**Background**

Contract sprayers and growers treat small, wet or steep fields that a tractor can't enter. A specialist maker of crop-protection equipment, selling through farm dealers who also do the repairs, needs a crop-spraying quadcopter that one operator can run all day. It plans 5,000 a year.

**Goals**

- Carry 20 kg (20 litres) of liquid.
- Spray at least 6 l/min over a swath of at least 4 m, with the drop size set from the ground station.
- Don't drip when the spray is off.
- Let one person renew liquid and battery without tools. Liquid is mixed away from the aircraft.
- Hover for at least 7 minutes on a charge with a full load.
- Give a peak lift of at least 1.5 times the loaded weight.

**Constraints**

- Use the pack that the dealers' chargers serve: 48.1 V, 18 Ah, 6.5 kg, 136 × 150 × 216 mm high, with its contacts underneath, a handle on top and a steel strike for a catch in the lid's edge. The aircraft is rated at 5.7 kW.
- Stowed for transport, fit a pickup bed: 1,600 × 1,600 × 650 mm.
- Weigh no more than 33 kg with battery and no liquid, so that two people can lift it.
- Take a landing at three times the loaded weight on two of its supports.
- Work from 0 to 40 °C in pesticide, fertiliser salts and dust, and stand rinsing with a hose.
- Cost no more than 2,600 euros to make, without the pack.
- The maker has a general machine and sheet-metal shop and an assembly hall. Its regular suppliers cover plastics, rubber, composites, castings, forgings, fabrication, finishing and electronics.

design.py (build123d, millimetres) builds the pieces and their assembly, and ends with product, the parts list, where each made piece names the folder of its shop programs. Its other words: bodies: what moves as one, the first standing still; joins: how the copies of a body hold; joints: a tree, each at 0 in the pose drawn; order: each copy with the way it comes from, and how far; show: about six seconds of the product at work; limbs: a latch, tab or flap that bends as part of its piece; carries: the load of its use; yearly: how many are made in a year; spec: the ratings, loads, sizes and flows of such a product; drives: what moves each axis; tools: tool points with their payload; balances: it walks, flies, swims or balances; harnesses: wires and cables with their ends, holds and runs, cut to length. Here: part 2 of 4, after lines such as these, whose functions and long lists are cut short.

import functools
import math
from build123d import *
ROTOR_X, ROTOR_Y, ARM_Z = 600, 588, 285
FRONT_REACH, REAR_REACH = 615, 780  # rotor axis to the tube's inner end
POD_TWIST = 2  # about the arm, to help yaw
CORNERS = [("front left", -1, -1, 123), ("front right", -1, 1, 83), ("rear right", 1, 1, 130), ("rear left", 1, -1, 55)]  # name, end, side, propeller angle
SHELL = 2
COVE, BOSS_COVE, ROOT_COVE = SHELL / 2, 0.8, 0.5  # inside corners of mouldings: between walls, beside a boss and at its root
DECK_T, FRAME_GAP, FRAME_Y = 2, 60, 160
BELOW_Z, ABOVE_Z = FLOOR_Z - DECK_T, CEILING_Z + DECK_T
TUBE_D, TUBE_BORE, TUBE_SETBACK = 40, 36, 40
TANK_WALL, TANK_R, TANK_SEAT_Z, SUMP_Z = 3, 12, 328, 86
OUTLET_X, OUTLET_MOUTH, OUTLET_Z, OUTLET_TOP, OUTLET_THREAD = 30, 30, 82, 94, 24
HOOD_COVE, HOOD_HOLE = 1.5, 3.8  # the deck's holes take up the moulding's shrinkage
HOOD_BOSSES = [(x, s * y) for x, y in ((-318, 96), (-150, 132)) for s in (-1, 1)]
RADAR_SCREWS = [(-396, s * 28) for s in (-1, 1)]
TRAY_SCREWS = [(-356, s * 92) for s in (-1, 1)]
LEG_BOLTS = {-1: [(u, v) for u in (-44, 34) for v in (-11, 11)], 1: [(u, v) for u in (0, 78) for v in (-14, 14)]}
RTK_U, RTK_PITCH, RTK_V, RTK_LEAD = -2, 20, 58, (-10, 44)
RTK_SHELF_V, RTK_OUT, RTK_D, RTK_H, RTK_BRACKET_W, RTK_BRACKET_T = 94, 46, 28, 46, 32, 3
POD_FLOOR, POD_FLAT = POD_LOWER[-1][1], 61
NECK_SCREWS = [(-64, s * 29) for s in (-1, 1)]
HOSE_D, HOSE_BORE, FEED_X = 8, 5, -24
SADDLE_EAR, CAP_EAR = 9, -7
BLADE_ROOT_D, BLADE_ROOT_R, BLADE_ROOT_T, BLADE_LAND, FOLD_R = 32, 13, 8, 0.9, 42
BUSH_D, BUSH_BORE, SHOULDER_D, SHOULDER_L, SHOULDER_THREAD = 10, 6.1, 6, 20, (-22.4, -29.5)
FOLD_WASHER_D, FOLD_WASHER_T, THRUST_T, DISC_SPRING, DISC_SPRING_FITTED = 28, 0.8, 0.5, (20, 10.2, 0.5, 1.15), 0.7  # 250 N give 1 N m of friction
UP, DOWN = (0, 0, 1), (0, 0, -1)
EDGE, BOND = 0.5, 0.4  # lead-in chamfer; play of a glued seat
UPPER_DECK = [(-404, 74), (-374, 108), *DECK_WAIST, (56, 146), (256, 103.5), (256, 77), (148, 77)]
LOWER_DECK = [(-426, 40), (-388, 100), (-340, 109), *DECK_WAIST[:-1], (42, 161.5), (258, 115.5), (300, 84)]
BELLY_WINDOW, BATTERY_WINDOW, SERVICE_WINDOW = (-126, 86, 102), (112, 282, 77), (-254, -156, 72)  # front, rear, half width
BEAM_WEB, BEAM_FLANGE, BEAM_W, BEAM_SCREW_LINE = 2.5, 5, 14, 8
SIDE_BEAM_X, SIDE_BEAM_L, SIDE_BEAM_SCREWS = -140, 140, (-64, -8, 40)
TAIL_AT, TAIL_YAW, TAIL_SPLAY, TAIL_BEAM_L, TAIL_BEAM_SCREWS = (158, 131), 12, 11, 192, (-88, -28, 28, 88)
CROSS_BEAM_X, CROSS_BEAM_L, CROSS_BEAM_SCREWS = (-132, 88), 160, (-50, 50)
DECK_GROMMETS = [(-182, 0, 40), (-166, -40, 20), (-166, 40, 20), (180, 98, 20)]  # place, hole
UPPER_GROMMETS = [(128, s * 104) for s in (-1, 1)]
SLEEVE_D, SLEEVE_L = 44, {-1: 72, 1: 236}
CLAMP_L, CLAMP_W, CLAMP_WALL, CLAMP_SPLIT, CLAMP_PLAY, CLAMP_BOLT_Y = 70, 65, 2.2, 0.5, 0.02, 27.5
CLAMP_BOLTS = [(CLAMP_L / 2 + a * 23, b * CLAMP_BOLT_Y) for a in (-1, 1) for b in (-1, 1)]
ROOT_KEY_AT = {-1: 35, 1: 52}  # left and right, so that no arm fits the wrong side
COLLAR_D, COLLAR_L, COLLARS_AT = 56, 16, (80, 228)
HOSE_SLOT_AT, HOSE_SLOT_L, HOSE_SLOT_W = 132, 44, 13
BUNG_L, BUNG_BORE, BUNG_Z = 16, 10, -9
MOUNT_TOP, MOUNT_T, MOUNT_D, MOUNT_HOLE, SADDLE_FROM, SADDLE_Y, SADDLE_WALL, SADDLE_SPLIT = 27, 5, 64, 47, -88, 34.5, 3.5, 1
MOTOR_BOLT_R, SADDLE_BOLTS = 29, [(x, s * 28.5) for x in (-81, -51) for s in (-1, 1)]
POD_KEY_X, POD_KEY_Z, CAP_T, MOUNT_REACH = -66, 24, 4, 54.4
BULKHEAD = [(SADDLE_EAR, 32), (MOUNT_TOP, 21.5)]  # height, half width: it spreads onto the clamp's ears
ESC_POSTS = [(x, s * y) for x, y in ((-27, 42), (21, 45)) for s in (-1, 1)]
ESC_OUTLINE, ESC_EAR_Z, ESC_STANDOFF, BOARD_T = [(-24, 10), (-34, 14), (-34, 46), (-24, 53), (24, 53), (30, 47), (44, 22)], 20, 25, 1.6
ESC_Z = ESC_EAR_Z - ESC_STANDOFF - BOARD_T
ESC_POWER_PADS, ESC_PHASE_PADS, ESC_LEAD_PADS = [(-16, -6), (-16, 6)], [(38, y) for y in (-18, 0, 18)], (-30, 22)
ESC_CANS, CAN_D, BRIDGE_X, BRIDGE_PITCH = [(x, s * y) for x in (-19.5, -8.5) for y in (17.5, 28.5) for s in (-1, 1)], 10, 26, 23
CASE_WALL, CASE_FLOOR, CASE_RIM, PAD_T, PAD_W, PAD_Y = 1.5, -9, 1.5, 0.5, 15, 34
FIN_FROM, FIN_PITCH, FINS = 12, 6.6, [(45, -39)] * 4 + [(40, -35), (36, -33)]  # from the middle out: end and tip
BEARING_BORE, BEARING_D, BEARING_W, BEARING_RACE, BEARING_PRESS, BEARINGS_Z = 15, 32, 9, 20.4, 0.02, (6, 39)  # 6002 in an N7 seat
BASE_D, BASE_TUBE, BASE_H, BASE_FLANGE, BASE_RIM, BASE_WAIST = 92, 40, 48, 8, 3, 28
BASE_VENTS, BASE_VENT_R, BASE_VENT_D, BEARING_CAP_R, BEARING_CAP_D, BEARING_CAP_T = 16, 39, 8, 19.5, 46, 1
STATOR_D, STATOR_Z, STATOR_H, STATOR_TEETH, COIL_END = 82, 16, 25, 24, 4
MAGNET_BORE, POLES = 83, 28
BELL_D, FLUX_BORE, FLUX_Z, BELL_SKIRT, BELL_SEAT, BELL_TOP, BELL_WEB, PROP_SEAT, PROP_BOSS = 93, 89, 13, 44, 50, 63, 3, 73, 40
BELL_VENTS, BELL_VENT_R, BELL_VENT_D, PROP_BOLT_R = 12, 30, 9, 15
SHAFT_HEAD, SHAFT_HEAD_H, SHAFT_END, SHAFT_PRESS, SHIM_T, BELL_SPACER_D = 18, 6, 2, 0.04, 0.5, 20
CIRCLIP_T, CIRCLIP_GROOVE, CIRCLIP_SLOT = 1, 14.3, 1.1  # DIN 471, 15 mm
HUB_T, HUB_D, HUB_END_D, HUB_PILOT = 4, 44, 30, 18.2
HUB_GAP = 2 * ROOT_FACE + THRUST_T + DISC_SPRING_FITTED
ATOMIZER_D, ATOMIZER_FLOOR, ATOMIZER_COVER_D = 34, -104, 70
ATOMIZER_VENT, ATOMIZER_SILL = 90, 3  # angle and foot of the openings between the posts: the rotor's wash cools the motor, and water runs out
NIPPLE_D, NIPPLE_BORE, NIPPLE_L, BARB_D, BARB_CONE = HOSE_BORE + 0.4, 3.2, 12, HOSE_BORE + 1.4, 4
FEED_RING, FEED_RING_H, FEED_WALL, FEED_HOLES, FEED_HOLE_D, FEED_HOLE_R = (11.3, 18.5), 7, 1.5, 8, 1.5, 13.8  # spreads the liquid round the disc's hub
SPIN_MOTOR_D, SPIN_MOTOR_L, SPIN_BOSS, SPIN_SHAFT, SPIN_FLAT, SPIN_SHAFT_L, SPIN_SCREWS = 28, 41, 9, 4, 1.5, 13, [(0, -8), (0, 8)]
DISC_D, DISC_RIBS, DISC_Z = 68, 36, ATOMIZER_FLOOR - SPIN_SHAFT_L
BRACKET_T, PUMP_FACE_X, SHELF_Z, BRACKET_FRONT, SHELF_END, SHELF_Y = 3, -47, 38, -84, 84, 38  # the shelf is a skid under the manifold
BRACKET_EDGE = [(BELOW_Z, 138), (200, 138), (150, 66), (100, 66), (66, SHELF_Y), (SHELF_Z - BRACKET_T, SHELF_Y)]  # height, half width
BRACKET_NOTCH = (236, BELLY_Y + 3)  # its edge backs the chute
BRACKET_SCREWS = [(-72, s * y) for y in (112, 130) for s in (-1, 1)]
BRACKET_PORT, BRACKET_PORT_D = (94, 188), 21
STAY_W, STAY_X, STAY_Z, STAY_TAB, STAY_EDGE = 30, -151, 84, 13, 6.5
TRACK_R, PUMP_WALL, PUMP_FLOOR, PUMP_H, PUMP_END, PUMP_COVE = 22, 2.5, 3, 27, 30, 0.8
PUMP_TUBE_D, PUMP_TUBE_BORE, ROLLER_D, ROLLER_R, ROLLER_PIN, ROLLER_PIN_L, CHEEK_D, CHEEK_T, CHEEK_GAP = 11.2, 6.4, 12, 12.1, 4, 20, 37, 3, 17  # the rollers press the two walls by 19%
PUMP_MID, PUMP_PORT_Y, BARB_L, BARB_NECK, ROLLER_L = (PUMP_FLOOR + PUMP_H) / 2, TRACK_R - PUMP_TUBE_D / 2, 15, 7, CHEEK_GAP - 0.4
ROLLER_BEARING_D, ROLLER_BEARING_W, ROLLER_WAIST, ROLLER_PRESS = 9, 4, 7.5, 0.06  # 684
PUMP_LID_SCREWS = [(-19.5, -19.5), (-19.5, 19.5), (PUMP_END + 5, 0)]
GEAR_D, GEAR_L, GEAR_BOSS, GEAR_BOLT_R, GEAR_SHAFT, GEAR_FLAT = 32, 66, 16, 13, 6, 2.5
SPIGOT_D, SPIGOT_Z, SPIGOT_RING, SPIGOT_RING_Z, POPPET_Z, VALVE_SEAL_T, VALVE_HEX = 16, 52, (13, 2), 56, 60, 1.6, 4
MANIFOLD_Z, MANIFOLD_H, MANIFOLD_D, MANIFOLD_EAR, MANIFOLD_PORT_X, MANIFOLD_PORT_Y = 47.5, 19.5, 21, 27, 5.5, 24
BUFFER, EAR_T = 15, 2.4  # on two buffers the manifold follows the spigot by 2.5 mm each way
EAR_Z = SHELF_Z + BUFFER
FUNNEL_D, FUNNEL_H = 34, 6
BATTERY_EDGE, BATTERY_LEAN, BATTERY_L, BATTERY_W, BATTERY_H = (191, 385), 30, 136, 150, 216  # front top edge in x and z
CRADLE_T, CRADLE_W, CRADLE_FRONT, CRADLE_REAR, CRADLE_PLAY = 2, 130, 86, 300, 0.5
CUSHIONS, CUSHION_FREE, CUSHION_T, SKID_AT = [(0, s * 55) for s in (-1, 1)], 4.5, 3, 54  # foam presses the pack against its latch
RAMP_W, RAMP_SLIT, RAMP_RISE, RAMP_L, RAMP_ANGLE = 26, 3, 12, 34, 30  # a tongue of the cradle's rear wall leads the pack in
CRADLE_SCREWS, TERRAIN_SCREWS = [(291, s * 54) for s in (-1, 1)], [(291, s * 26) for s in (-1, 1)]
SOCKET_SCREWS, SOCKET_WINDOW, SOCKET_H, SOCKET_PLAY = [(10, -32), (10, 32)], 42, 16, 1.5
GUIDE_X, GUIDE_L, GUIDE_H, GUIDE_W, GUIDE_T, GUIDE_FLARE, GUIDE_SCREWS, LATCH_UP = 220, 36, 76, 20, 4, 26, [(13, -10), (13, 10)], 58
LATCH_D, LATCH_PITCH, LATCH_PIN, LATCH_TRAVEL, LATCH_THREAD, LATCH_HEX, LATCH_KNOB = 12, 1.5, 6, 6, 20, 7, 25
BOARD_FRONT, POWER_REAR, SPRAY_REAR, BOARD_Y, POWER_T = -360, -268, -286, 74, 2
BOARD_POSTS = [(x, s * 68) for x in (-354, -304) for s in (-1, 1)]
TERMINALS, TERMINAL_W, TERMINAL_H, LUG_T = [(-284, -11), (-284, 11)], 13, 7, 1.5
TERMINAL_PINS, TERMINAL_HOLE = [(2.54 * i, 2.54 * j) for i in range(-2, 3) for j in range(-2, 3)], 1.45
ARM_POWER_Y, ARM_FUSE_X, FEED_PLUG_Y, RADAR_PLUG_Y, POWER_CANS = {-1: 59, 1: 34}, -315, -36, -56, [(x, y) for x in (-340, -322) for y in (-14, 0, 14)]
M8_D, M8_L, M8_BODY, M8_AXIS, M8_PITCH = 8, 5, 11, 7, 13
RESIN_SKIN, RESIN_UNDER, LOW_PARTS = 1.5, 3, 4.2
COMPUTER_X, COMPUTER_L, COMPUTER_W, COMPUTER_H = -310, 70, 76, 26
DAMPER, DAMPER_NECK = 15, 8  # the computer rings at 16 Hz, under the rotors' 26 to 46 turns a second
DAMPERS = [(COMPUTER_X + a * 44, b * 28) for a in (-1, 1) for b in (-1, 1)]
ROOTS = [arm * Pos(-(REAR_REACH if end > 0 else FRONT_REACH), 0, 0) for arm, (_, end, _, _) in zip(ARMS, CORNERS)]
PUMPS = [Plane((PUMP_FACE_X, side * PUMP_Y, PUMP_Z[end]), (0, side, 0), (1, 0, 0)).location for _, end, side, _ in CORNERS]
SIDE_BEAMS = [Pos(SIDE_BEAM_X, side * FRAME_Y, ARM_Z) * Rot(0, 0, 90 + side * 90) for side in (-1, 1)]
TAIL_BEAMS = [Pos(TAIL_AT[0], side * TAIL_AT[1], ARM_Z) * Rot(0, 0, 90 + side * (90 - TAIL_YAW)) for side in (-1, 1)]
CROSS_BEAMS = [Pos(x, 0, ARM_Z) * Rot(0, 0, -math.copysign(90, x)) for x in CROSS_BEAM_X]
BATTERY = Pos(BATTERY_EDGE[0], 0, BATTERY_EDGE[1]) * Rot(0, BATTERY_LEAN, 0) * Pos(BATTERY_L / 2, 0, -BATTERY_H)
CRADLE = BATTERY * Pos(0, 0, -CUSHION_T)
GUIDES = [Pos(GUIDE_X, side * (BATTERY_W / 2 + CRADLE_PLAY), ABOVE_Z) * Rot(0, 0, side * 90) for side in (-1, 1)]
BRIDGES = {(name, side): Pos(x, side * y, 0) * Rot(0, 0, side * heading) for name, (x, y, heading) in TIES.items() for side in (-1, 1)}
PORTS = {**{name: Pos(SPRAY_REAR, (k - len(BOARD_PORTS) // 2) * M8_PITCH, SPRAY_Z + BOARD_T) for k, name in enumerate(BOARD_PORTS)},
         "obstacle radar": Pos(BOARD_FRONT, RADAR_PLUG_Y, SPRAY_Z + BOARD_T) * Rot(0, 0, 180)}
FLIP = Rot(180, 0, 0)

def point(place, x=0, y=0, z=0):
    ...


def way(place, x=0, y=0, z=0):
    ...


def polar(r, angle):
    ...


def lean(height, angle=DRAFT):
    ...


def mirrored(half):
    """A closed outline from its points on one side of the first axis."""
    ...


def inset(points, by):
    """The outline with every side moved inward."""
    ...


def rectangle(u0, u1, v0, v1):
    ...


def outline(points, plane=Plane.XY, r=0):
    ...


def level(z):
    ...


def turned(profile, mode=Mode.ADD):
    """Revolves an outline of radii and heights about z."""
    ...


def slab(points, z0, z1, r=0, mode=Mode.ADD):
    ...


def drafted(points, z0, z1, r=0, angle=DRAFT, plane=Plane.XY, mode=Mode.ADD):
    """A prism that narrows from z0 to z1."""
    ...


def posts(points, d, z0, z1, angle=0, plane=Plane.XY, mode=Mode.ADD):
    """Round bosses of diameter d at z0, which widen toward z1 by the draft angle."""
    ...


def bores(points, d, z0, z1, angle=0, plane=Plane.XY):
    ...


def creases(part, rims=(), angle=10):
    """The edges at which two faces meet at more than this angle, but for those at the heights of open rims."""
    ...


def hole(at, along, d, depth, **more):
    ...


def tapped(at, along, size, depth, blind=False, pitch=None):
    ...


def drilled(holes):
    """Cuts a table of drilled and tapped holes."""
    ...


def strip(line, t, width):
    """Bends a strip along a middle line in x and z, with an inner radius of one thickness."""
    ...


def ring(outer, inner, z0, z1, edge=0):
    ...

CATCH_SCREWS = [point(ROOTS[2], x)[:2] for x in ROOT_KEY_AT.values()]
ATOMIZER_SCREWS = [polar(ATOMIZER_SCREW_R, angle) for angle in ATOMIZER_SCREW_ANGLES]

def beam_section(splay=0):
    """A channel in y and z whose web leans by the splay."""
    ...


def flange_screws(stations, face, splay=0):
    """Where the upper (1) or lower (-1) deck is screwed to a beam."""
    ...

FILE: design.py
def beam_holes(stations, bolts=(), splay=0):
    web = Rot(90 - splay, 0, 0)
    return [*(tapped(at, (0, 0, -face), 4, BEAM_FLANGE) for face in (-1, 1) for at in flange_screws(stations, face, splay)),
            *(hole(point(web, u, v), way(web, z=-1), 5.5, BEAM_WEB) for u, v in bolts)]


SIDE_BEAM_HOLES = beam_holes(SIDE_BEAM_SCREWS, LEG_BOLTS[-1])
TAIL_BEAM_HOLES = beam_holes(TAIL_BEAM_SCREWS, sorted({(s * u, v) for u, v in LEG_BOLTS[1] for s in (-1, 1)}), TAIL_SPLAY)
CROSS_BEAM_HOLES = beam_holes(CROSS_BEAM_SCREWS)


def beam(length, holes, splay=0):
    with BuildPart() as channel:
        extrude(outline(beam_section(splay), Plane.YZ), length / 2, both=True)
        drilled(holes)
    return channel.part


def make_side_beam():
    return beam(SIDE_BEAM_L, SIDE_BEAM_HOLES)


def make_tail_beam():
    return beam(TAIL_BEAM_L, TAIL_BEAM_HOLES, TAIL_SPLAY)


def make_cross_beam():
    return beam(CROSS_BEAM_L, CROSS_BEAM_HOLES)


def deck_screws(face):
    """Side beams first, then tail beams, then cross beams."""
    rows = [*((b, [-side * u for u in SIDE_BEAM_SCREWS], 0) for b, side in zip(SIDE_BEAMS, (-1, 1))), *((b, TAIL_BEAM_SCREWS, TAIL_SPLAY) for b in TAIL_BEAMS), *((b, CROSS_BEAM_SCREWS, 0) for b in CROSS_BEAMS)]
    return [point(place, *at)[:2] for place, stations, splay in rows for at in flange_screws(stations, face, splay)]


def window(front, rear, half_width):
    return rectangle(front, rear, -half_width, half_width)


ROOT_BOLTS = [point(root, *at)[:2] for root in ROOTS for at in CLAMP_BOLTS]
ROOT_KEYS = [point(root, ROOT_KEY_AT[side])[:2] for root, (_, _, side, _) in zip(ROOTS, CORNERS)]


def make_upper_deck():
    with BuildPart() as deck:
        slab(mirrored(UPPER_DECK), 0, DECK_T, 4)
        for opening in (BELLY_WINDOW, SERVICE_WINDOW):
            slab(window(*opening), 0, DECK_T, TANK_R, Mode.SUBTRACT)
        bores(DAMPERS, DAMPER_NECK, 0, DECK_T)
        bores(deck_screws(1) + [point(guide, *at) for guide in GUIDES for at in GUIDE_SCREWS], 4.5, 0, DECK_T)
        bores(ROOT_BOLTS + CATCH_SCREWS, 5.5, 0, DECK_T)
        bores(HOOD_BOSSES, HOOD_HOLE, 0, DECK_T)
        bores([(COMPUTER_X - 10, 0)], 36, 0, DECK_T)
        bores(BOARD_POSTS, 9, 0, DECK_T)  # drivers reach the boards' screws and nuts
        bores(TERMINALS, 16, 0, DECK_T)
        bores(UPPER_GROMMETS, 20, 0, DECK_T)
    return deck.part


TIE_HOLES, TIE_HOLE_D = [point(bridge, 0, s * 4) for bridge in BRIDGES.values() for s in (-1, 1)], 4  # bridges for cable ties


def make_lower_deck():
    with BuildPart() as deck:
        slab(mirrored(LOWER_DECK), 0, DECK_T, 4)
        slab(window(*BELLY_WINDOW), 0, DECK_T, TANK_R, Mode.SUBTRACT)
        slab(window(*BATTERY_WINDOW), 0, DECK_T, 6, Mode.SUBTRACT)
        bores(deck_screws(-1) + RADAR_SCREWS + TRAY_SCREWS + BRACKET_SCREWS + [(STAY_X, 0)] + CRADLE_SCREWS + TERRAIN_SCREWS, 4.5, 0, DECK_T)
        bores(ROOT_BOLTS + ROOT_KEYS, 5.5, 0, DECK_T)
        bores(BOARD_POSTS, 3.4, 0, DECK_T)
        bores(HOOD_BOSSES, 12, 0, DECK_T)  # a driver reaches the hood's screws
        bores(TIE_HOLES, TIE_HOLE_D, 0, DECK_T)
        for x, y, d in DECK_GROMMETS:
            bores([(x, y)], d, 0, DECK_T)
    return deck.part


@functools.cache
def root_clamp_section():
    """Each bolt stands between two webs, which take its force."""
    seat, side = (SLEEVE_D + CLAMP_PLAY) / 2, CLAMP_W / 2 - CLAMP_WALL
    web = 2 * CLAMP_BOLT_Y - side
    with BuildSketch() as voids:
        for s in (-1, 1):
            for inner, outer in ((7, web - CLAMP_WALL), (web, side)):
                add(outline(rectangle(s * inner, s * outer, CLAMP_SPLIT + CLAMP_WALL, FRAME_GAP / 2 - CLAMP_WALL)))
        Circle(seat + CLAMP_WALL, mode=Mode.SUBTRACT)
        fillet(voids.vertices(), 1)
    with BuildSketch() as section:
        add(outline(rectangle(-CLAMP_W / 2, CLAMP_W / 2, CLAMP_SPLIT, FRAME_GAP / 2)))
        Circle(seat, mode=Mode.SUBTRACT)
        fillet(section.vertices(), 0.8)
        add(voids.sketch, mode=Mode.SUBTRACT)
    return section.sketch


ROOT_CLAMP_HOLES = [*(hole((x, y, FRAME_GAP / 2), DOWN, 5.5, FRAME_GAP / 2) for x, y in CLAMP_BOLTS), *(tapped((x, 0, FRAME_GAP / 2), DOWN, 5, 9) for x in ROOT_KEY_AT.values())]


def make_root_clamp():
    with BuildPart() as clamp:
        extrude(Plane.YZ * root_clamp_section(), CLAMP_L, dir=(1, 0, 0))
        drilled(ROOT_CLAMP_HOLES)
    return clamp.part


def cradle_line():
    """The cradle's middle line in x and z: flange, front wall, floor, rear wall, flange."""
    flange, reach = BELOW_Z - CRADLE_T / 2, BATTERY_L / 2 + CRADLE_PLAY + CRADLE_T / 2
    front, rear = (point(CRADLE, s * reach, 0, -CRADLE_T / 2)[::2] for s in (-1, 1))
    tops = [(x + lean(flange - z, BATTERY_LEAN), flange) for x, z in (front, rear)]
    return [(CRADLE_FRONT, flange), tops[0], front, rear, tops[1], (CRADLE_REAR, flange)]


CRADLE_WINDOWS = [(-1, 0, 30, 36), *((1, y, z, 44) for y in (-30, 30) for z in (40, 100)), *((-1, y, 35, 20) for y in CROSS_BEAM_SCREWS)]  # wall, across, up, diameter
CRADLE_HOLES = [*(hole((x, y, BELOW_Z), DOWN, 4.5, CRADLE_T) for x, y in deck_screws(-1)[-2:] + CRADLE_SCREWS + TERRAIN_SCREWS),
                *(hole(point(CRADLE, *at), way(CRADLE, z=-1), 4.5, CRADLE_T) for at in SOCKET_SCREWS), hole(point(CRADLE, SKID_AT), way(CRADLE, z=-1), 4, CRADLE_T),
                hole(point(CRADLE, SOCKET_SCREWS[0][0]), way(CRADLE, z=-1), SOCKET_WINDOW, CRADLE_T),
                *(hole(point(CRADLE, -38, y), way(CRADLE, z=-1), 36, CRADLE_T) for y in (-24, 24)),
                *(hole(point(BATTERY, wall * (BATTERY_L / 2 + CRADLE_PLAY), y, z), way(BATTERY, wall), d, CRADLE_T) for wall, y, z, d in CRADLE_WINDOWS)]


def ramp_line():
    """The cradle's middle line through its tongue."""
    *walls, (x, z), _ = cradle_line()
    knee = Vector(x, z) + polar(RAMP_RISE, 90 - BATTERY_LEAN)
    return [*walls, tuple(knee)[:2], tuple(knee + polar(RAMP_L, 90 - BATTERY_LEAN - RAMP_ANGLE))[:2]]


RAMP_ROOT = (BATTERY.inverse() * Pos(cradle_line()[-2][0], 0, cradle_line()[-2][1])).position.Z - 8


def make_battery_cradle():
    with BuildPart() as cradle:
        strip(cradle_line(), CRADLE_T, CRADLE_W)
        extrude(outline(window(0, BATTERY_L, RAMP_W / 2 + RAMP_SLIT), Plane(BATTERY).offset(RAMP_ROOT)), 60, dir=way(BATTERY, z=1), mode=Mode.SUBTRACT)
        strip(ramp_line(), CRADLE_T, RAMP_W)
        drilled(CRADLE_HOLES)
    return cradle.part


def make_battery_cushion():
    with BuildPart() as cushion:
        slab(window(-55, 55, 7.5), 0, CUSHION_FREE)
    return cushion.part


GUIDE_LINE = [(GUIDE_W, GUIDE_T / 2), (GUIDE_T / 2, GUIDE_T / 2), (GUIDE_T / 2, GUIDE_H), tuple(Vector(GUIDE_T / 2, GUIDE_H) + polar(GUIDE_FLARE, 90 - RAMP_ANGLE))[:2]]
GUIDE_HOLES = [*(hole((x, y, GUIDE_T), DOWN, 4.5, GUIDE_T) for x, y in GUIDE_SCREWS), tapped((GUIDE_T, 0, LATCH_UP), (-1, 0, 0), LATCH_D, GUIDE_T, pitch=LATCH_PITCH)]


def make_battery_guide():
    with BuildPart() as guide:
        strip(GUIDE_LINE, GUIDE_T, GUIDE_L)
        drilled(GUIDE_HOLES)
    return guide.part


RTK_DROP = RTK_SHELF_V - RTK_V
RTK_LINE = [polar(RTK_DROP + 8, TAIL_SPLAY - 90), (0, 0), (RTK_OUT + 15, 0)]
RTK_WALL = Rot(0, -TAIL_SPLAY, 0) * Pos(-RTK_BRACKET_T / 2, 0, -RTK_DROP) * Rot(0, -90, 0)
RTK_HOLES = [hole((RTK_OUT, 0, RTK_BRACKET_T / 2), DOWN, 8.5, RTK_BRACKET_T), *(hole(point(RTK_WALL, 0, s * RTK_PITCH / 2), way(RTK_WALL, z=-1), 4, RTK_BRACKET_T) for s in (-1, 1))]


def make_antenna_bracket():
    with BuildPart() as bracket:
        strip(RTK_LINE, RTK_BRACKET_T, RTK_BRACKET_W)
        drilled(RTK_HOLES)
    return bracket.part


# Arms

def hose_slot(grow=0):
    with BuildSketch() as slot:
        with Locations((HOSE_SLOT_AT, 0)):
            SlotOverall(HOSE_SLOT_L + 2 * grow, HOSE_SLOT_W + 2 * grow)
    return slot.sketch


def underside_holes(end, keys):
    """For the root's key screw and, on a rear arm, the aerial's lead."""
    return [hole((x, 0, -SLEEVE_D / 2), UP, 5.1, 6) for x in (*keys, *COLLARS_AT[1:] * (end > 0))]


def arm_pipe(outer, inner, length, holes):
    with BuildPart() as pipe:
        with BuildSketch(Plane.YZ):
            Circle(outer / 2)
            Circle(inner / 2, mode=Mode.SUBTRACT)
        extrude(amount=length)
        drilled(holes)
        if length > HOSE_SLOT_AT:
            extrude(hose_slot(), -outer, mode=Mode.SUBTRACT)
    return pipe.part


def arm_tube(end, side):
    """The hole for the mount's key screw is drilled at the pod's twist."""
    reach = REAR_REACH if end > 0 else FRONT_REACH
    key = Pos(reach + POD_KEY_X, 0, 0) * Rot(-end * side * POD_TWIST, 0, 0)
    return arm_pipe(TUBE_D, TUBE_BORE, reach - TUBE_SETBACK, [*underside_holes(end, [ROOT_KEY_AT[side]]), hole(point(key, z=TUBE_D / 2), way(key, z=-1), 4.1, 4)])


SLEEVE_HOLES = {end: underside_holes(end, ROOT_KEY_AT.values()) for end in SLEEVE_L}


def make_front_sleeve():
    return arm_pipe(SLEEVE_D, TUBE_D + BOND, SLEEVE_L[-1], SLEEVE_HOLES[-1])


def make_rear_sleeve():
    return arm_pipe(SLEEVE_D, TUBE_D + BOND, SLEEVE_L[1], SLEEVE_HOLES[1])


def make_arm_bung():
    """Slit foam that grips the cables and keeps water from the tube out of the frame."""
    with BuildPart() as bung:
        posts([(0, 0)], TUBE_BORE + 1, 0, BUNG_L, plane=Plane.YZ)
        bores([(0, BUNG_Z)], BUNG_BORE, 0, BUNG_L, plane=Plane.YZ)
    return bung.part


COLLAR_HOLES = [tapped((COLLAR_D / 2, 0, COLLAR_L / 2), (-1, 0, 0), 6, 6)]


def make_arm_collar():
    with BuildPart() as collar:
        add(ring(COLLAR_D, SLEEVE_D + BOND, 0, COLLAR_L, EDGE))
        drilled(COLLAR_HOLES)
    return collar.part


def hose_grommet(outer):
    with BuildPart() as grommet:
        for grow, r0, r1 in ((0, TUBE_BORE / 2, outer / 2), (2.5, outer / 2, outer / 2 + 1.5), (0.8, TUBE_BORE / 2 - 1, TUBE_BORE / 2)):
            add(extrude(hose_slot(grow), -outer, mode=Mode.PRIVATE) & Rot(0, 90, 0) * Rot(0, 0, 180) * ring(2 * r1, 2 * r0, 0, 2 * HOSE_SLOT_AT))
        extrude(hose_slot(-1.2), -outer, mode=Mode.SUBTRACT)
    return grommet.part


MOTOR_BOLTS = [polar(MOTOR_BOLT_R, 90 * k) for k in range(4)]
MOUNT_UNDER = MOUNT_TOP - MOUNT_T
MOUNT_STEP = [(-TUBE_SETBACK, SADDLE_SPLIT), (1 - TUBE_SETBACK, MOUNT_UNDER)]  # the bulkhead's outboard face
MOUNT_HOLES = [*(tapped((x, y, MOUNT_TOP), DOWN, 3, MOUNT_TOP - ESC_EAR_Z) for x, y in ESC_POSTS), *(tapped((x, y, SADDLE_SPLIT), UP, 4, SADDLE_EAR - SADDLE_SPLIT) for x, y in SADDLE_BOLTS),
               tapped((POD_KEY_X, 0, POD_KEY_Z), DOWN, 4, POD_KEY_Z - TUBE_D / 2 + 0.5)]


def mount_casting():
    wall_x = -TUBE_SETBACK - 4
    with BuildPart() as mount:
        posts([(0, 0)], TUBE_D + 2 * SADDLE_WALL, SADDLE_FROM, -30, plane=Plane.YZ)
        drafted(rectangle(SADDLE_FROM - 1, -30, -SADDLE_Y, SADDLE_Y), SADDLE_SPLIT, SADDLE_EAR, angle=2)
        loft([outline(window(wall_x - 0.5 + lean(z - SADDLE_SPLIT, 2), -30, y), level(z)) for z, y in BULKHEAD], ruled=True)
        side = [(SADDLE_FROM, SADDLE_SPLIT), *MOUNT_STEP, (MOUNT_STEP[1][0], MOUNT_TOP), (SADDLE_FROM + 1, MOUNT_TOP)]
        extrude(outline(side, Plane.XZ), SADDLE_Y + 1, both=True, mode=Mode.INTERSECT)
        posts([(POD_KEY_X, 0)], 9, POD_KEY_Z, TUBE_D / 2, 3)
        posts([(0, 0)], MOUNT_D, MOUNT_UNDER, MOUNT_TOP, -3)
        posts(MOTOR_BOLTS, 12, MOUNT_UNDER, MOUNT_TOP, -3)
        drafted(mirrored([(-TUBE_SETBACK - 1, 20), (-12, 27)]), MOUNT_UNDER, MOUNT_TOP, angle=3)
        for x, y in ESC_POSTS:  # the arms' ends back the pod's shoulder
            drafted(rectangle(24, MOUNT_REACH, -4.5, 4.5), MOUNT_UNDER, MOUNT_TOP, 3.5, 3, Plane.XY.rotated((0, 0, math.degrees(math.atan2(y, x)))))
        posts(ESC_POSTS, 7, ESC_EAR_Z, MOUNT_UNDER, 3)
        for y in (-18.2, 18.2):
            gusset = ((MOUNT_UNDER, -19, 1.8), (11, -37, 1.4))
            loft([outline(rectangle(-TUBE_SETBACK - 1, x, y - half, y + half), level(z)) for z, x, half in gusset], ruled=True)
        bores([(0, 0)], MOUNT_HOLE, MOUNT_UNDER, MOUNT_TOP, 4)
        bores([(0, 0)], TUBE_D + CLAMP_PLAY, SADDLE_FROM, -30, plane=Plane.YZ)
        bores(MOTOR_BOLTS, 5.4, MOUNT_UNDER, MOUNT_TOP, 3)
        bores(NECK_SCREWS, 3.2, SADDLE_SPLIT, SADDLE_EAR, 3)
    return mount.part


def make_motor_mount():
    with BuildPart() as mount:
        add(mount_casting())
        drilled(MOUNT_HOLES)
    return mount.part


@functools.cache
def mount_cap_section():
    with BuildSketch() as section:
        Circle(TUBE_D / 2 + CAP_T)
        add(outline(rectangle(-SADDLE_Y, SADDLE_Y, CAP_EAR, 0)))
        add(outline(rectangle(-SADDLE_Y, SADDLE_Y, -SADDLE_SPLIT, TUBE_D)), mode=Mode.SUBTRACT)
        Circle((TUBE_D + CLAMP_PLAY) / 2, mode=Mode.SUBTRACT)
        fillet(section.vertices(), 0.8)
    return section.sketch


MOUNT_CAP_HOLES = [hole((x, y, CAP_EAR), UP, d, -CAP_EAR) for points, d in ((SADDLE_BOLTS, 4.5), (NECK_SCREWS, 3.4)) for x, y in points]


def make_mount_cap():
    with BuildPart() as cap:
        extrude(Plane.YZ.offset(SADDLE_FROM) * mount_cap_section(), -TUBE_SETBACK - SADDLE_FROM, dir=(1, 0, 0))
        drilled(MOUNT_CAP_HOLES)
    return cap.part


CASE_UNDER = CASE_FLOOR - CASE_WALL
PAD_OUTLINE = window(BRIDGE_X - PAD_W / 2, BRIDGE_X + PAD_W / 2, PAD_Y)


def case_room():
    with BuildPart() as room:
        drafted(inset(mirrored(ESC_OUTLINE), -1), CASE_RIM, CASE_FLOOR, 1.5, 3)
    return room.part


def make_controller_case():
    """A finned tray that the board is potted in, with a pedestal under the MOSFETs."""
    with BuildPart() as case:
        drafted(inset(mirrored(ESC_OUTLINE), -1 - CASE_WALL), CASE_RIM, CASE_UNDER, 2, 2)
        add(case_room(), mode=Mode.SUBTRACT)
        drafted(PAD_OUTLINE, ESC_Z - PAD_T, CASE_FLOOR, 2, -5)
        posts(ESC_POSTS, 6.6, ESC_Z, CASE_FLOOR, 5)
        for k in range(1 - len(FINS), len(FINS)):
            end, tip = FINS[abs(k)]
            drafted(window(FIN_FROM, end, 0.7), tip, CASE_UNDER, 0.6, -1, Plane((0, k * FIN_PITCH, 0)))
        bores(ESC_POSTS, 3.3, CASE_UNDER, ESC_Z, 3)
    return case.part


def leave_room(board, t, posts_at, cans=(), tall=()):
    """Cuts resin back from a board's screws and tall parts."""
    slab(board, 0, t, mode=Mode.SUBTRACT)
    slab(inset(board, 0.8), RESIN_SKIN - RESIN_UNDER, t + LOW_PARTS, mode=Mode.SUBTRACT)
    bores(posts_at, 7.5, -RESIN_UNDER, 10)
    if cans:
        bores(cans, CAN_D + 0.6, 0, 10)
    for plan in tall:
        slab(plan, t, 10, mode=Mode.SUBTRACT)


def make_controller_potting():
    with BuildPart() as resin:
        add(Pos(0, 0, -ESC_Z) * case_room())
        slab(window(-60, 60, 60), 0, BOARD_T + LOW_PARTS + RESIN_SKIN, mode=Mode.INTERSECT)
        leave_room(mirrored(ESC_OUTLINE), BOARD_T, ESC_POSTS, ESC_CANS)
        bores(ESC_POWER_PADS + ESC_PHASE_PADS, 5.4, 0, 10)
    return resin.part


def board_potting(rear, t, cans, tall):
    """Cast round a nose board in a silicone mould. tall: front, rear, middle and width of each part that stands out."""
    board = window(BOARD_FRONT, rear, BOARD_Y)
    feed = (BOARD_FRONT - RESIN_SKIN, BOARD_FRONT + 16, FEED_PLUG_Y, 17)
    with BuildPart() as resin:
        slab(inset(board, -RESIN_SKIN), -RESIN_UNDER, t + LOW_PARTS + RESIN_SKIN, RESIN_SKIN)
        leave_room(board, t, BOARD_POSTS, cans, [rectangle(x0, x1, y - w / 2, y + w / 2) for x0, x1, y, w in (feed, *tall)])
    return resin.part


def make_power_potting():
    arms = [row for y in ARM_POWER_Y.values() for s in (-1, 1) for row in ((POWER_REAR - 29, POWER_REAR + RESIN_SKIN, s * y, 22), (ARM_FUSE_X - 7.5, ARM_FUSE_X + 7.5, s * y, 11))]
    return board_potting(POWER_REAR, POWER_T, POWER_CANS, [*arms, *((x - TERMINAL_W / 2, x + TERMINAL_W / 2, y, TERMINAL_W) for x, y in TERMINALS)])


def make_spray_potting():
    return board_potting(SPRAY_REAR, BOARD_T, (), [(point(port, -M8_BODY)[0], *point(port, RESIN_SKIN)[:2], M8_BODY) for port in PORTS.values()])


def plate(points, t, holes, leads=(), lead_d=0):
    with BuildPart() as flat:
        slab(points, 0, t)
        bores(holes, 3.2, 0, t)
        if leads:
            bores(leads, lead_d, 0, t)
    return flat.part


def make_thermal_pad():
    with BuildPart() as pad:
        slab(PAD_OUTLINE, 0, PAD_T, 2)
    return pad.part


def make_speed_controller():
    return plate(mirrored(ESC_OUTLINE), BOARD_T, ESC_POSTS, ESC_POWER_PADS + ESC_PHASE_PADS, 4.4)


def make_power_board():
    pins = [(x + dx, y + dy) for x, y in TERMINALS for dx, dy in TERMINAL_PINS]
    return plate(window(BOARD_FRONT, POWER_REAR, BOARD_Y), POWER_T, BOARD_POSTS, pins, TERMINAL_HOLE)


def make_spray_board():
    return plate(window(BOARD_FRONT, SPRAY_REAR, BOARD_Y), BOARD_T, BOARD_POSTS)


# Rotor motor and hub

BEARING_CAP_SCREWS = [polar(BEARING_CAP_R, 45 + 120 * k) for k in range(3)]
PROP_BOLTS = [polar(PROP_BOLT_R, 45 + 90 * k) for k in range(4)]
BASE_OUTSIDE = [(BASE_TUBE / 2 - EDGE, BASE_H), (BASE_TUBE / 2, BASE_H - EDGE), (BASE_TUBE / 2, STATOR_Z), (23, STATOR_Z), (23, BASE_FLANGE), (34, BASE_FLANGE), (34, BASE_RIM), (BASE_D / 2, BASE_RIM), (BASE_D / 2, 0)]
BASE_HOLES = [*(hole((*polar(BASE_VENT_R, 360 * k / BASE_VENTS), 0), UP, BASE_VENT_D, BASE_RIM) for k in range(BASE_VENTS)),
              *(tapped((x, y, 0), UP, 5, BASE_FLANGE) for x, y in MOTOR_BOLTS), *(tapped((x, y, 0), UP, 3, 7, True) for x, y in BEARING_CAP_SCREWS)]

def bearing_seat(mouth, floor):
    """From a lead-in at the mouth to the shoulder."""
    r = (BEARING_D - BEARING_PRESS) / 2
    return [(r + EDGE, mouth), (r, mouth + math.copysign(EDGE, floor - mouth)), (r, floor), (BASE_WAIST / 2, floor)]


LOWER_SEAT, UPPER_SEAT = bearing_seat(0, BEARINGS_Z[0] + BEARING_W), bearing_seat(BASE_H, BEARINGS_Z[1])


def make_motor_base():
    with BuildPart() as base:
        turned([*BASE_OUTSIDE, *LOWER_SEAT, *reversed(UPPER_SEAT)])
        drilled(BASE_HOLES)
    return base.part


BELL_SPIGOT, BELL_UNDER = (FLUX_BORE - 0.12) / 2, BELL_TOP - BELL_WEB
BELL_CROWN = [(PROP_BOSS / 2 - EDGE, PROP_SEAT), (PROP_BOSS / 2, PROP_SEAT - EDGE), (PROP_BOSS / 2, BELL_TOP), (BELL_D / 2 - 2, BELL_TOP), (BELL_D / 2, BELL_TOP - 2), (BELL_D / 2, BELL_SEAT)]
BELL_LIP = [(BELL_SPIGOT - EDGE, BELL_SKIRT), (BELL_SPIGOT, BELL_SKIRT + EDGE), (BELL_SPIGOT, BELL_SEAT)]
BELL_INSIDE = [(42, BELL_SKIRT), (42, BELL_UNDER), (BEARING_BORE / 2, BELL_UNDER), (BEARING_BORE / 2, PROP_SEAT)]
BELL_HOLES = [*(hole((*polar(BELL_VENT_R, 360 * k / BELL_VENTS), BELL_TOP), DOWN, BELL_VENT_D, BELL_WEB) for k in range(BELL_VENTS)), *(tapped((x, y, PROP_SEAT), DOWN, 4, PROP_SEAT - BELL_UNDER) for x, y in PROP_BOLTS)]


def make_motor_bell():
    with BuildPart() as bell:
        turned([*BELL_CROWN, *reversed(BELL_LIP), *BELL_INSIDE])
        chamfer(bell.edges().filter_by(GeomType.CIRCLE).group_by(Axis.Z)[-1].sort_by(SortBy.RADIUS)[0], EDGE)
        drilled(BELL_HOLES)
    return bell.part


def make_bell_spacer():
    return ring(BELL_SPACER_D, BEARING_BORE + 0.1, 0, BELL_UNDER - BASE_H, 0.3)


def make_flux_ring():
    return ring(BELL_D, FLUX_BORE, 0, BELL_SEAT - FLUX_Z, 0.3)


GROOVE_TOP = BEARINGS_Z[0] - SHIM_T
SHAFT_PROFILE = [(BEARING_BORE / 2 - EDGE, SHAFT_END), (BEARING_BORE / 2, SHAFT_END + EDGE), (BEARING_BORE / 2, BELL_UNDER - 1), ((BEARING_BORE + SHAFT_PRESS) / 2, BELL_UNDER),
                 ((BEARING_BORE + SHAFT_PRESS) / 2, PROP_SEAT), (SHAFT_HEAD / 2, PROP_SEAT), (SHAFT_HEAD / 2, PROP_SEAT + SHAFT_HEAD_H)]


def make_motor_shaft():
    with BuildPart() as shaft:
        turned([(0, SHAFT_END), *SHAFT_PROFILE, (0, PROP_SEAT + SHAFT_HEAD_H)])
        chamfer(shaft.edges().sort_by(Axis.Z)[-1], EDGE)
        add(ring(SHAFT_HEAD, CIRCLIP_GROOVE, GROOVE_TOP - CIRCLIP_SLOT, GROOVE_TOP), mode=Mode.SUBTRACT)
    return shaft.part


def make_bearing_cap():
    with BuildPart() as cap:
        posts([(0, 0)], BEARING_CAP_D, 0, BEARING_CAP_T)
        bores(BEARING_CAP_SCREWS, 3.2, 0, BEARING_CAP_T)
    return cap.part


def make_stator_core():
    with BuildPart() as core:
        with BuildSketch(level(STATOR_Z)):
            Circle(STATOR_D / 2)
            Circle(STATOR_D / 2 - 1.5, mode=Mode.SUBTRACT)
            with PolarLocations(STATOR_D / 2, STATOR_TEETH, 180 / STATOR_TEETH):
                Rectangle(5, 2.4, mode=Mode.SUBTRACT)
            with PolarLocations(33, STATOR_TEETH):
                Rectangle(14, 3.4)
            Circle(27)
            Circle((BASE_TUBE + 0.05) / 2, mode=Mode.SUBTRACT)
        extrude(amount=STATOR_H)
    return core.part


def make_stator_winding():
    with BuildPart() as winding:
        with BuildSketch(level(STATOR_Z - COIL_END)):
            with PolarLocations(0, STATOR_TEETH):
                Polygon(*reversed(mirrored([(27.5, 3.2), (39, 4.6)])), align=None)
        extrude(amount=STATOR_H + 2 * COIL_END)
        with BuildSketch(level(STATOR_Z)):
            with PolarLocations(33, STATOR_TEETH):
                Rectangle(14, 3.4)
        extrude(amount=STATOR_H, mode=Mode.SUBTRACT)
        add(ring(76, 68, STATOR_Z - COIL_END - 1, STATOR_Z - 2))  # the coils' links
    return winding.part


def make_magnet_ring():
    with BuildPart() as magnets:
        with BuildSketch(level(STATOR_Z)):
            Circle((FLUX_BORE - 0.1) / 2)
            Circle(MAGNET_BORE / 2, mode=Mode.SUBTRACT)
            with PolarLocations(MAGNET_BORE / 2, POLES):
                Rectangle(4.8, 1.4, mode=Mode.SUBTRACT)
        extrude(amount=STATOR_H)
    return magnets.part


def make_circlip():
    with BuildPart() as clip:
        with BuildSketch():
            with Locations((0, 0.44)):
                Circle(8.9)
            with Locations((-3.4, -8.2), (3.4, -8.2)):
                Circle(2)
                Circle(0.85, mode=Mode.SUBTRACT)
            Circle(CIRCLIP_GROOVE / 2, mode=Mode.SUBTRACT)
            Rectangle(3.3, 14, align=(Align.CENTER, Align.MAX), mode=Mode.SUBTRACT)
        extrude(amount=CIRCLIP_T)
    return clip.part


HUB_OUTLINE = mirrored([(s * x, y) for s, x, y in ((-1, FOLD_R + HUB_END_D / 2, 12), (1, 0, HUB_D / 2 + 0.5), (1, FOLD_R + HUB_END_D / 2, 12))])
HUB_CORNER_R = 11
HUB_HOLES = [hole((s * FOLD_R, 0, HUB_T), DOWN, 5.8, HUB_T, ream=6.05) for s in (-1, 1)]
SPACER_HOLES = [hole((x, y, HUB_GAP), DOWN, 4.5, HUB_GAP) for x, y in PROP_BOLTS]


def make_hub_plate():
    with BuildPart() as hub:
        slab(HUB_OUTLINE, 0, HUB_T, HUB_CORNER_R)
        bores([(0, 0)], HUB_PILOT, 0, HUB_T)
        bores(PROP_BOLTS, 4.5, 0, HUB_T)
        drilled(HUB_HOLES)
    return hub.part


def make_hub_spacer():
    with BuildPart() as spacer:
        add(ring(PROP_BOSS, HUB_PILOT, 0, HUB_GAP, EDGE))
        drilled(SPACER_HOLES)
    return spacer.part


def make_blade_bush():
    """Reaches from plate to plate, so that the bolt's torque doesn't squeeze the blade."""
    with BuildPart() as bush:
        add(ring(BUSH_D, 0, 0, HUB_GAP, 0.3))
        bores([(0, 0)], BUSH_BORE, 0, HUB_GAP)
    return bush.part


def make_disc_spring():
    outside, inside, t, free = DISC_SPRING
    with BuildPart() as spring:
        turned([(outside / 2, 0), (outside / 2, t), (inside / 2, free), (inside / 2, free - t)])
    return spring.part


# Atomizer

COVER_UNDER = ATOMIZER_FLOOR - SHELL


def nipple(root, tip):
    """The outside of a barbed hose nipple, as radii and heights."""
    return [(NIPPLE_D / 2, root), (NIPPLE_D / 2, tip - BARB_CONE), (BARB_D / 2, tip - BARB_CONE), (HOSE_BORE / 2, tip)]


def feed_plan(sink, z):
    """A ring round the hub, with a lobe under the hose."""
    inner, outer = FEED_RING
    with BuildSketch(level(z)) as plan:
        Circle(outer - sink)
        SlotCenterPoint((FEED_X / 2, 0), (FEED_X, 0), 9 - 2 * sink)
        fillet(plan.vertices().filter_by_position(Axis.X, -outer, 0), COVE + sink)
        Circle(inner + sink, mode=Mode.SUBTRACT)
    return plan.sketch


def make_feed_ring():
    floor = COVER_UNDER - FEED_RING_H
    with BuildPart() as gallery:
        extrude(feed_plan(0, COVER_UNDER), -FEED_RING_H, taper=1)
        extrude(feed_plan(FEED_WALL, COVER_UNDER), FEED_WALL - FEED_RING_H, taper=1, mode=Mode.SUBTRACT)
        fillet(gallery.edges().group_by(Axis.Z)[1], FEED_WALL / 2)
        bores([polar(FEED_HOLE_R, 360 * (k + 0.5) / FEED_HOLES) for k in range(FEED_HOLES)], FEED_HOLE_D, floor, floor + 1.5 * FEED_WALL)
    return gallery.part


def make_atomizer_housing():
    tip = ATOMIZER_FLOOR + NIPPLE_L
    with BuildPart() as inlet:
        turned([(0, ATOMIZER_FLOOR), *nipple(ATOMIZER_FLOOR, tip), (0, tip)])
    with BuildPart() as vent:
        drafted([(0, 0), *(polar(ATOMIZER_D, s * ATOMIZER_VENT / 2) for s in (-1, 1))], POD_FLOOR, ATOMIZER_FLOOR + ATOMIZER_SILL, 3, 0.6)
        fillet(vent.edges().group_by(Axis.Z)[0], SHELL)
    with BuildPart() as housing:
        posts([(0, 0)], ATOMIZER_D, POD_FLOOR, ATOMIZER_FLOOR, 0.6)
        posts(ATOMIZER_SCREWS, 6.4, POD_FLOOR, ATOMIZER_FLOOR, 0.6)
        fillet(creases(housing.part, [POD_FLOOR, ATOMIZER_FLOOR]), BOSS_COVE)
        with PolarLocations(0, len(ATOMIZER_SCREWS), 180):
            add(vent.part, mode=Mode.SUBTRACT)
        posts([(0, 0)], ATOMIZER_COVER_D, COVER_UNDER, ATOMIZER_FLOOR, -5)
        add(Pos(FEED_X, 0) * inlet.part)
        cover = housing.faces().filter_by(Axis.Z).sort_by(Axis.Z)[1]
        fillet([edge for root in cover.inner_wires() for edge in root.edges()], ROOT_COVE)
        extrude(feed_plan(FEED_WALL + 0.05, COVER_UNDER), -0.8)  # locates the feed ring for welding
        bores([(0, 0)], SPIN_MOTOR_D + 1.6, ATOMIZER_FLOOR, POD_FLOOR, 0.6)
        fillet(housing.edges(Select.LAST).sort_by(Axis.Z)[0], COVE)
        bores(ATOMIZER_SCREWS, 2.4, POD_FLOOR, POD_FLOOR - 14, -0.5)
        bores(ATOMIZER_SCREWS, 2.8, POD_FLOOR - 16, COVER_UNDER, 0.6)
        bores([(FEED_X, 0)], NIPPLE_BORE, tip, COVER_UNDER - 1, 0.5)
        bores(SPIN_SCREWS, 3.4, COVER_UNDER, ATOMIZER_FLOOR)
        bores([(0, 0)], SPIN_BOSS + 0.2, COVER_UNDER, ATOMIZER_FLOOR)
    return housing.part


def flatted(d, flat, z):
    with BuildSketch(level(z)) as section:
        Circle(d / 2)
        with Locations((flat + d / 2, 0)):
            Rectangle(d, d, mode=Mode.SUBTRACT)
    return section.sketch


def make_atomizer_disc():
    """Its upper face lies at z = 0."""
    with BuildPart() as rib:
        drafted(rectangle(27.5, DISC_D / 2 - 0.5, -0.6, 0.6), 0, 2.5, angle=2)
    with BuildPart() as vane:  # brings the film up to speed
        drafted(rectangle(FEED_RING[1], 28, -0.5, 0.5), 0, 1.5, angle=2)
    with BuildPart() as disc:
        posts([(0, 0)], DISC_D, 0, -SHELL, -15)
        with PolarLocations(0, DISC_RIBS // 2):
            add(vane.part)
        with PolarLocations(0, DISC_RIBS):
            add(rib.part)
        turned([(30.8, 0.6), (31.8, 0.6), (32, 2.6), (30.6, 2.6)], Mode.SUBTRACT)  # cuts the film into finer drops
        posts([(0, 0)], 9, 7, 0, 2)
        extrude(flatted(SPIN_SHAFT + 0.1, SPIN_FLAT + 0.05, 0), 7, mode=Mode.SUBTRACT)
        bores([(0, 0)], 2.2, -SHELL, 0)
    return disc.part


def make_atomizer_motor():
    with BuildPart() as motor:
        add(ring(SPIN_MOTOR_D, 0, 0, SPIN_MOTOR_L, 0.8))
        posts([(0, 0)], SPIN_BOSS, -SHELL, 0)
        posts([(0, 0)], M8_D, SPIN_MOTOR_L, SPIN_MOTOR_L + M8_L)  # M8 socket
        bores([(0, 0)], SPIN_SHAFT + 0.06, -SHELL, 24)
        bores(SPIN_SCREWS, 3, 0, 6)
    return motor.part


def make_atomizer_shaft():
    with BuildPart() as shaft:
        posts([(0, 0)], SPIN_SHAFT, 7.5 - SPIN_SHAFT_L, 24)
        extrude(flatted(SPIN_SHAFT, SPIN_FLAT, -SPIN_SHAFT_L), 7.5)
        bores([(0, 0)], 2, -SPIN_SHAFT_L, 5.5 - SPIN_SHAFT_L)
    return shaft.part


# Pumps

GEAR_BOLTS = [polar(GEAR_BOLT_R, 45 + 90 * k) for k in range(4)]
BRACKET_LINE = [(BRACKET_FRONT, BELOW_Z - BRACKET_T / 2), (PUMP_FACE_X - BRACKET_T / 2, BELOW_Z - BRACKET_T / 2), (PUMP_FACE_X - BRACKET_T / 2, SHELF_Z - BRACKET_T / 2), (SHELF_END, SHELF_Z - BRACKET_T / 2)]
MANIFOLD_SCREWS = [(OUTLET_X + s * MANIFOLD_EAR, 0) for s in (-1, 1)]
BRACKET_HOLES = [*(hole((x, y, BELOW_Z), DOWN, 4.5, BRACKET_T) for x, y in BRACKET_SCREWS), *(hole((x, y, SHELF_Z), DOWN, 4.5, BRACKET_T) for x, y in [*MANIFOLD_SCREWS, (SHELF_END - STAY_EDGE, 0)]),
                 *(hole(point(pump, *at), (-1, 0, 0), d, BRACKET_T) for pump in PUMPS for at, d in (((0, 0), GEAR_BOSS + 0.2), *((bolt, 3.4) for bolt in GEAR_BOLTS))),
                 hole((PUMP_FACE_X, *BRACKET_PORT), (-1, 0, 0), BRACKET_PORT_D, BRACKET_T), hole((PUMP_FACE_X, 0, STAY_Z), (-1, 0, 0), 4.5, BRACKET_T)]
STAY_LINE = [*((STAY_X + dx, BELOW_Z - BRACKET_T / 2) for dx in (-STAY_EDGE, STAY_TAB)), *((PUMP_FACE_X - 1.5 * BRACKET_T, STAY_Z + dz) for dz in (STAY_TAB, -STAY_EDGE))]
STAY_HOLES = [hole((STAY_X, 0, BELOW_Z), DOWN, 4.5, BRACKET_T), hole((PUMP_FACE_X - BRACKET_T, 0, STAY_Z), (-1, 0, 0), 4.5, BRACKET_T)]
SKID_JOINTS = [Pos(SHELF_END - STAY_EDGE, 0, SHELF_Z), CRADLE * Pos(SKID_AT, 0, -CRADLE_T) * FLIP]  # the faces that the skid's stay lies on
SKID_LINE = [point(joint, x, 0, BRACKET_T / 2)[::2] for joint, xs in zip(SKID_JOINTS, ((-STAY_EDGE, STAY_TAB), (-STAY_TAB - 2, STAY_EDGE))) for x in xs]
SKID_HOLES = [hole(point(joint), way(joint, z=1), 4.5, BRACKET_T) for joint in SKID_JOINTS]


def make_pump_bracket():
    with BuildPart() as bracket:
        strip(BRACKET_LINE, BRACKET_T, 300)
        extrude(outline(mirrored(BRACKET_EDGE), Plane.ZY), 100, both=True, mode=Mode.INTERSECT)
        extrude(outline(window(BRACKET_NOTCH[0], ARM_Z, BRACKET_NOTCH[1]), Plane.ZY, TANK_R), 100, both=True, mode=Mode.SUBTRACT)
        drilled(BRACKET_HOLES)
    return bracket.part


def stay(line, holes):
    with BuildPart() as part:
        strip(line, BRACKET_T, STAY_W)
        drilled(holes)
    return part.part


def make_bracket_stay():
    return stay(STAY_LINE, STAY_HOLES)


def make_skid_stay():
    return stay(SKID_LINE, SKID_HOLES)


def pump_outline(grow, z):
    with BuildSketch(level(z)) as track:
        Circle(TRACK_R + grow)
        Rectangle(PUMP_END + grow, 2 * (TRACK_R + grow), align=(Align.MIN, Align.CENTER))
    return track.sketch


def make_pump_housing():
    with BuildPart() as room:
        loft([pump_outline(0, PUMP_FLOOR), pump_outline(0.25, PUMP_H)], ruled=True)
        fillet(creases(room.part, [PUMP_H]), PUMP_COVE)
    with BuildPart() as housing:
        loft([pump_outline(PUMP_WALL + 0.3, 0), pump_outline(PUMP_WALL, PUMP_H)], ruled=True)
        posts(PUMP_LID_SCREWS, 6.6, PUMP_H, 0, 0.6)
        fillet([edge for at in PUMP_LID_SCREWS for edge in creases(housing.part, [0, PUMP_H]).sort_by_distance((*at, PUMP_MID))[:2]], BOSS_COVE)
        add(room.part, mode=Mode.SUBTRACT)
        bores(PUMP_LID_SCREWS, 2.4, PUMP_H, PUMP_H - 11, -0.5)
        bores(PUMP_LID_SCREWS, 3.2, PUMP_H - 13, 0, 0.6)
        for s in (-1, 1):
            slot = mirrored([(PUMP_MID - BARB_NECK / 2, BARB_NECK / 2), (PUMP_H, BARB_NECK / 2 + 0.3)])
            extrude(outline([(z, y + s * PUMP_PORT_Y) for z, y in slot], Plane.ZY.offset(1 - PUMP_END)), 5, dir=(1, 0, 0), mode=Mode.SUBTRACT)
        bores([(0, 0)], GEAR_BOSS + 0.2, 0, PUMP_FLOOR)
        bores(GEAR_BOLTS, 3.4, 0, PUMP_FLOOR)
        bores(GEAR_BOLTS, 3, PUMP_FLOOR - 1.86, PUMP_FLOOR, 45)  # ISO 10642 M3
    return housing.part


def make_pump_lid():
    with BuildPart() as lid:
        extrude(pump_outline(PUMP_WALL, 0), SHELL)
        posts(PUMP_LID_SCREWS, 8, 0, SHELL)
        bores(PUMP_LID_SCREWS, 3.2, 0, SHELL)
        for y in (-PUMP_PORT_Y, PUMP_PORT_Y):  # tongues hold the tube's connectors down
            drafted(rectangle(PUMP_END + 0.4, PUMP_END + PUMP_WALL - 0.1, y - BARB_NECK / 2, y + BARB_NECK / 2), 0, PUMP_MID + BARB_NECK / 2 - PUMP_H, angle=1)
    return lid.part


ROLLERS = [polar(ROLLER_R, 120 * k) for k in range(3)]


def make_rotor_cheek():
    """One of two like halves of a pump's rotor, which meet at z = 0."""
    inner, outer = CHEEK_GAP / 2, CHEEK_GAP / 2 + CHEEK_T
    with BuildPart() as cheek:
        posts([(0, 0)], CHEEK_D, outer, inner, -2)
        posts([(0, 0)], 11, 0, inner, 1)
        loft([flatted(GEAR_SHAFT + 2 * play, GEAR_FLAT + play, z) for z, play in ((0, 0.16), (outer, 0.04))], ruled=True, mode=Mode.SUBTRACT)
        posts(ROLLERS, 5.4, ROLLER_L / 2 + 0.1, inner)  # these meet the bearings' inner rings only
        bores(ROLLERS, ROLLER_PIN - 0.04, ROLLER_L / 2, ROLLER_PIN_L / 2 + 0.1)
    return cheek.part


def roller_seat(mouth, floor):
    r = (ROLLER_BEARING_D - ROLLER_PRESS) / 2
    return [(r + 0.3, mouth), (r, mouth + math.copysign(0.3, floor - mouth)), (r, floor), (ROLLER_WAIST / 2, floor)]


ROLLER_SEATS = roller_seat(0, ROLLER_BEARING_W), roller_seat(ROLLER_L, ROLLER_L - ROLLER_BEARING_W)


def make_pump_roller():
    r = ROLLER_D / 2
    with BuildPart() as roller:
        turned([(r - EDGE, ROLLER_L), (r, ROLLER_L - EDGE), (r, EDGE), (r - EDGE, 0), *ROLLER_SEATS[0], *reversed(ROLLER_SEATS[1])])
    return roller.part


def make_pump_tube():
    with BuildPart() as tube:
        with BuildLine() as path:
            bend = ThreePointArc((0, -PUMP_PORT_Y), (-PUMP_PORT_Y, 0), (0, PUMP_PORT_Y))
            for k, y in enumerate((-PUMP_PORT_Y, PUMP_PORT_Y)):
                Line(bend @ k, (PUMP_END - 1.5, y))
        with BuildSketch(Plane.YZ.offset(PUMP_END - 1.5)):
            with Locations((-PUMP_PORT_Y, 0)):
                Circle(PUMP_TUBE_D / 2)
                Circle(PUMP_TUBE_BORE / 2, mode=Mode.SUBTRACT)
        sweep(path=path.wire())
    return tube.part


def make_tube_connector():
    """Its groove starts at z = 0 and sits in the pump's end wall."""
    neck, tail = BARB_NECK / 2, PUMP_TUBE_BORE / 2
    with BuildPart() as connector:
        turned([(1.8, -9), (tail - 0.3, -9), (tail + 0.5, -6), (tail, -6), (tail, -1.5), (5.2, -1.5), (5.2, 0), (neck, 0), (neck, 2.8), (5.2, 2.8), (5.2, 4.3), *nipple(4.3, BARB_L), (1.8, BARB_L)])
    return connector.part


def manifold_passages(side, reach=MANIFOLD_PORT_Y):
    with BuildPart() as pins:
        posts([(s * MANIFOLD_PORT_X, 0) for s in (-1, 1)], NIPPLE_BORE, -side * 2, -side * reach, 0.5, Plane.XZ)
    return pins.part


def manifold_well():
    with BuildPart() as well:
        turned([(0, -3), (SPIGOT_D / 2 + 0.02, -3), (SPIGOT_D / 2 + 0.22, MANIFOLD_H - 1), (SPIGOT_D / 2 + 0.8, MANIFOLD_H), (0, MANIFOLD_H)])
    return well.part


MANIFOLD_EARS = [(s * MANIFOLD_EAR, 0) for s in (-1, 1)]


def make_manifold():
    """The tank's socket, with its four nipples at z = 0."""
    under = EAR_Z - MANIFOLD_Z
    with BuildPart() as port:
        turned([(0, 0), *nipple(0, MANIFOLD_PORT_Y), (0, MANIFOLD_PORT_Y)])
    with BuildPart() as manifold:
        for z in (MANIFOLD_H, -5.5):
            posts([(0, 0)], MANIFOLD_D + 0.5, 0, z, -0.7)
        drafted(window(-MANIFOLD_EAR - 6, MANIFOLD_EAR + 6, 6), under, under + EAR_T, 5)
        drafted(window(-MANIFOLD_EAR + 9, MANIFOLD_EAR - 9, 1), under, 0, angle=1)
        with Locations(*(Pos(s * MANIFOLD_PORT_X, 0) * Rot(side * 90, 0, 0) for s in (-1, 1) for side in (-1, 1))):
            add(port.part)
        for cut in (manifold_well(), manifold_passages(-1), manifold_passages(1)):
            add(cut, mode=Mode.SUBTRACT)
        posts([(0, 0)], 3, POPPET_Z - MANIFOLD_Z, -3, 1)  # lifts the outlet valve's poppet
        bores(MANIFOLD_EARS, 4.5, under, under + EAR_T)
    return manifold.part


FUNNEL_THROAT = MANIFOLD_Z + MANIFOLD_H - EAR_Z - EAR_T
FUNNEL_INSIDE = [(FUNNEL_D / 2 - SHELL, 0), (FUNNEL_D / 2 - SHELL - 0.3, FUNNEL_THROAT + 2.5), (FUNNEL_D / 2 - SHELL - 1.6, FUNNEL_THROAT + 2.5), (MANIFOLD_D / 2 + 0.4, FUNNEL_THROAT)]


def make_socket_funnel():
    """Stands on the manifold's ears and leads the tank's spigot into it."""
    rim, throat, top = FUNNEL_D / 2, SPIGOT_D / 2 + 0.8, FUNNEL_THROAT + FUNNEL_H
    with BuildPart() as funnel:
        turned([(throat, FUNNEL_THROAT), (throat + 0.1, FUNNEL_THROAT + 0.8), (rim - 2, top), (rim - 0.4, top), (rim, 0), *FUNNEL_INSIDE])
        for s in (-1, 1):
            drafted(window(s * (rim - 1.8), s * (MANIFOLD_EAR + 5), 5), 0, SHELL, 1)
        bores(MANIFOLD_EARS, 4.5, 0, SHELL)
    return funnel.part


# Bought units

def make_gear_motor():
    with BuildPart() as motor:
        add(ring(GEAR_D, 0, -26, 0, EDGE))
        add(ring(GEAR_D, 0, -GEAR_L, -26, 1))
        posts([(0, 0)], GEAR_BOSS, 0, BRACKET_T + 2)
        bores([(0, 0)], GEAR_SHAFT + 0.06, -14, BRACKET_T + 2)
        bores(GEAR_BOLTS, 3, -8, 0)
    return motor.part


def make_gear_shaft():
    shoulder = BRACKET_T + PUMP_MID - CHEEK_GAP / 2 - CHEEK_T
    with BuildPart() as shaft:
        posts([(0, 0)], GEAR_SHAFT, -14, shoulder)
        extrude(flatted(GEAR_SHAFT, GEAR_FLAT, shoulder), CHEEK_GAP + CHEEK_T)
    return shaft.part


def make_outlet_fitting():
    with BuildPart() as fitting:
        posts([(0, 0)], 46, OUTLET_Z, SUMP_Z)
        posts([(0, 0)], OUTLET_MOUTH, SUMP_Z, OUTLET_TOP)
        bores([(0, 0)], OUTLET_THREAD, OUTLET_Z, OUTLET_TOP)
    return fitting.part
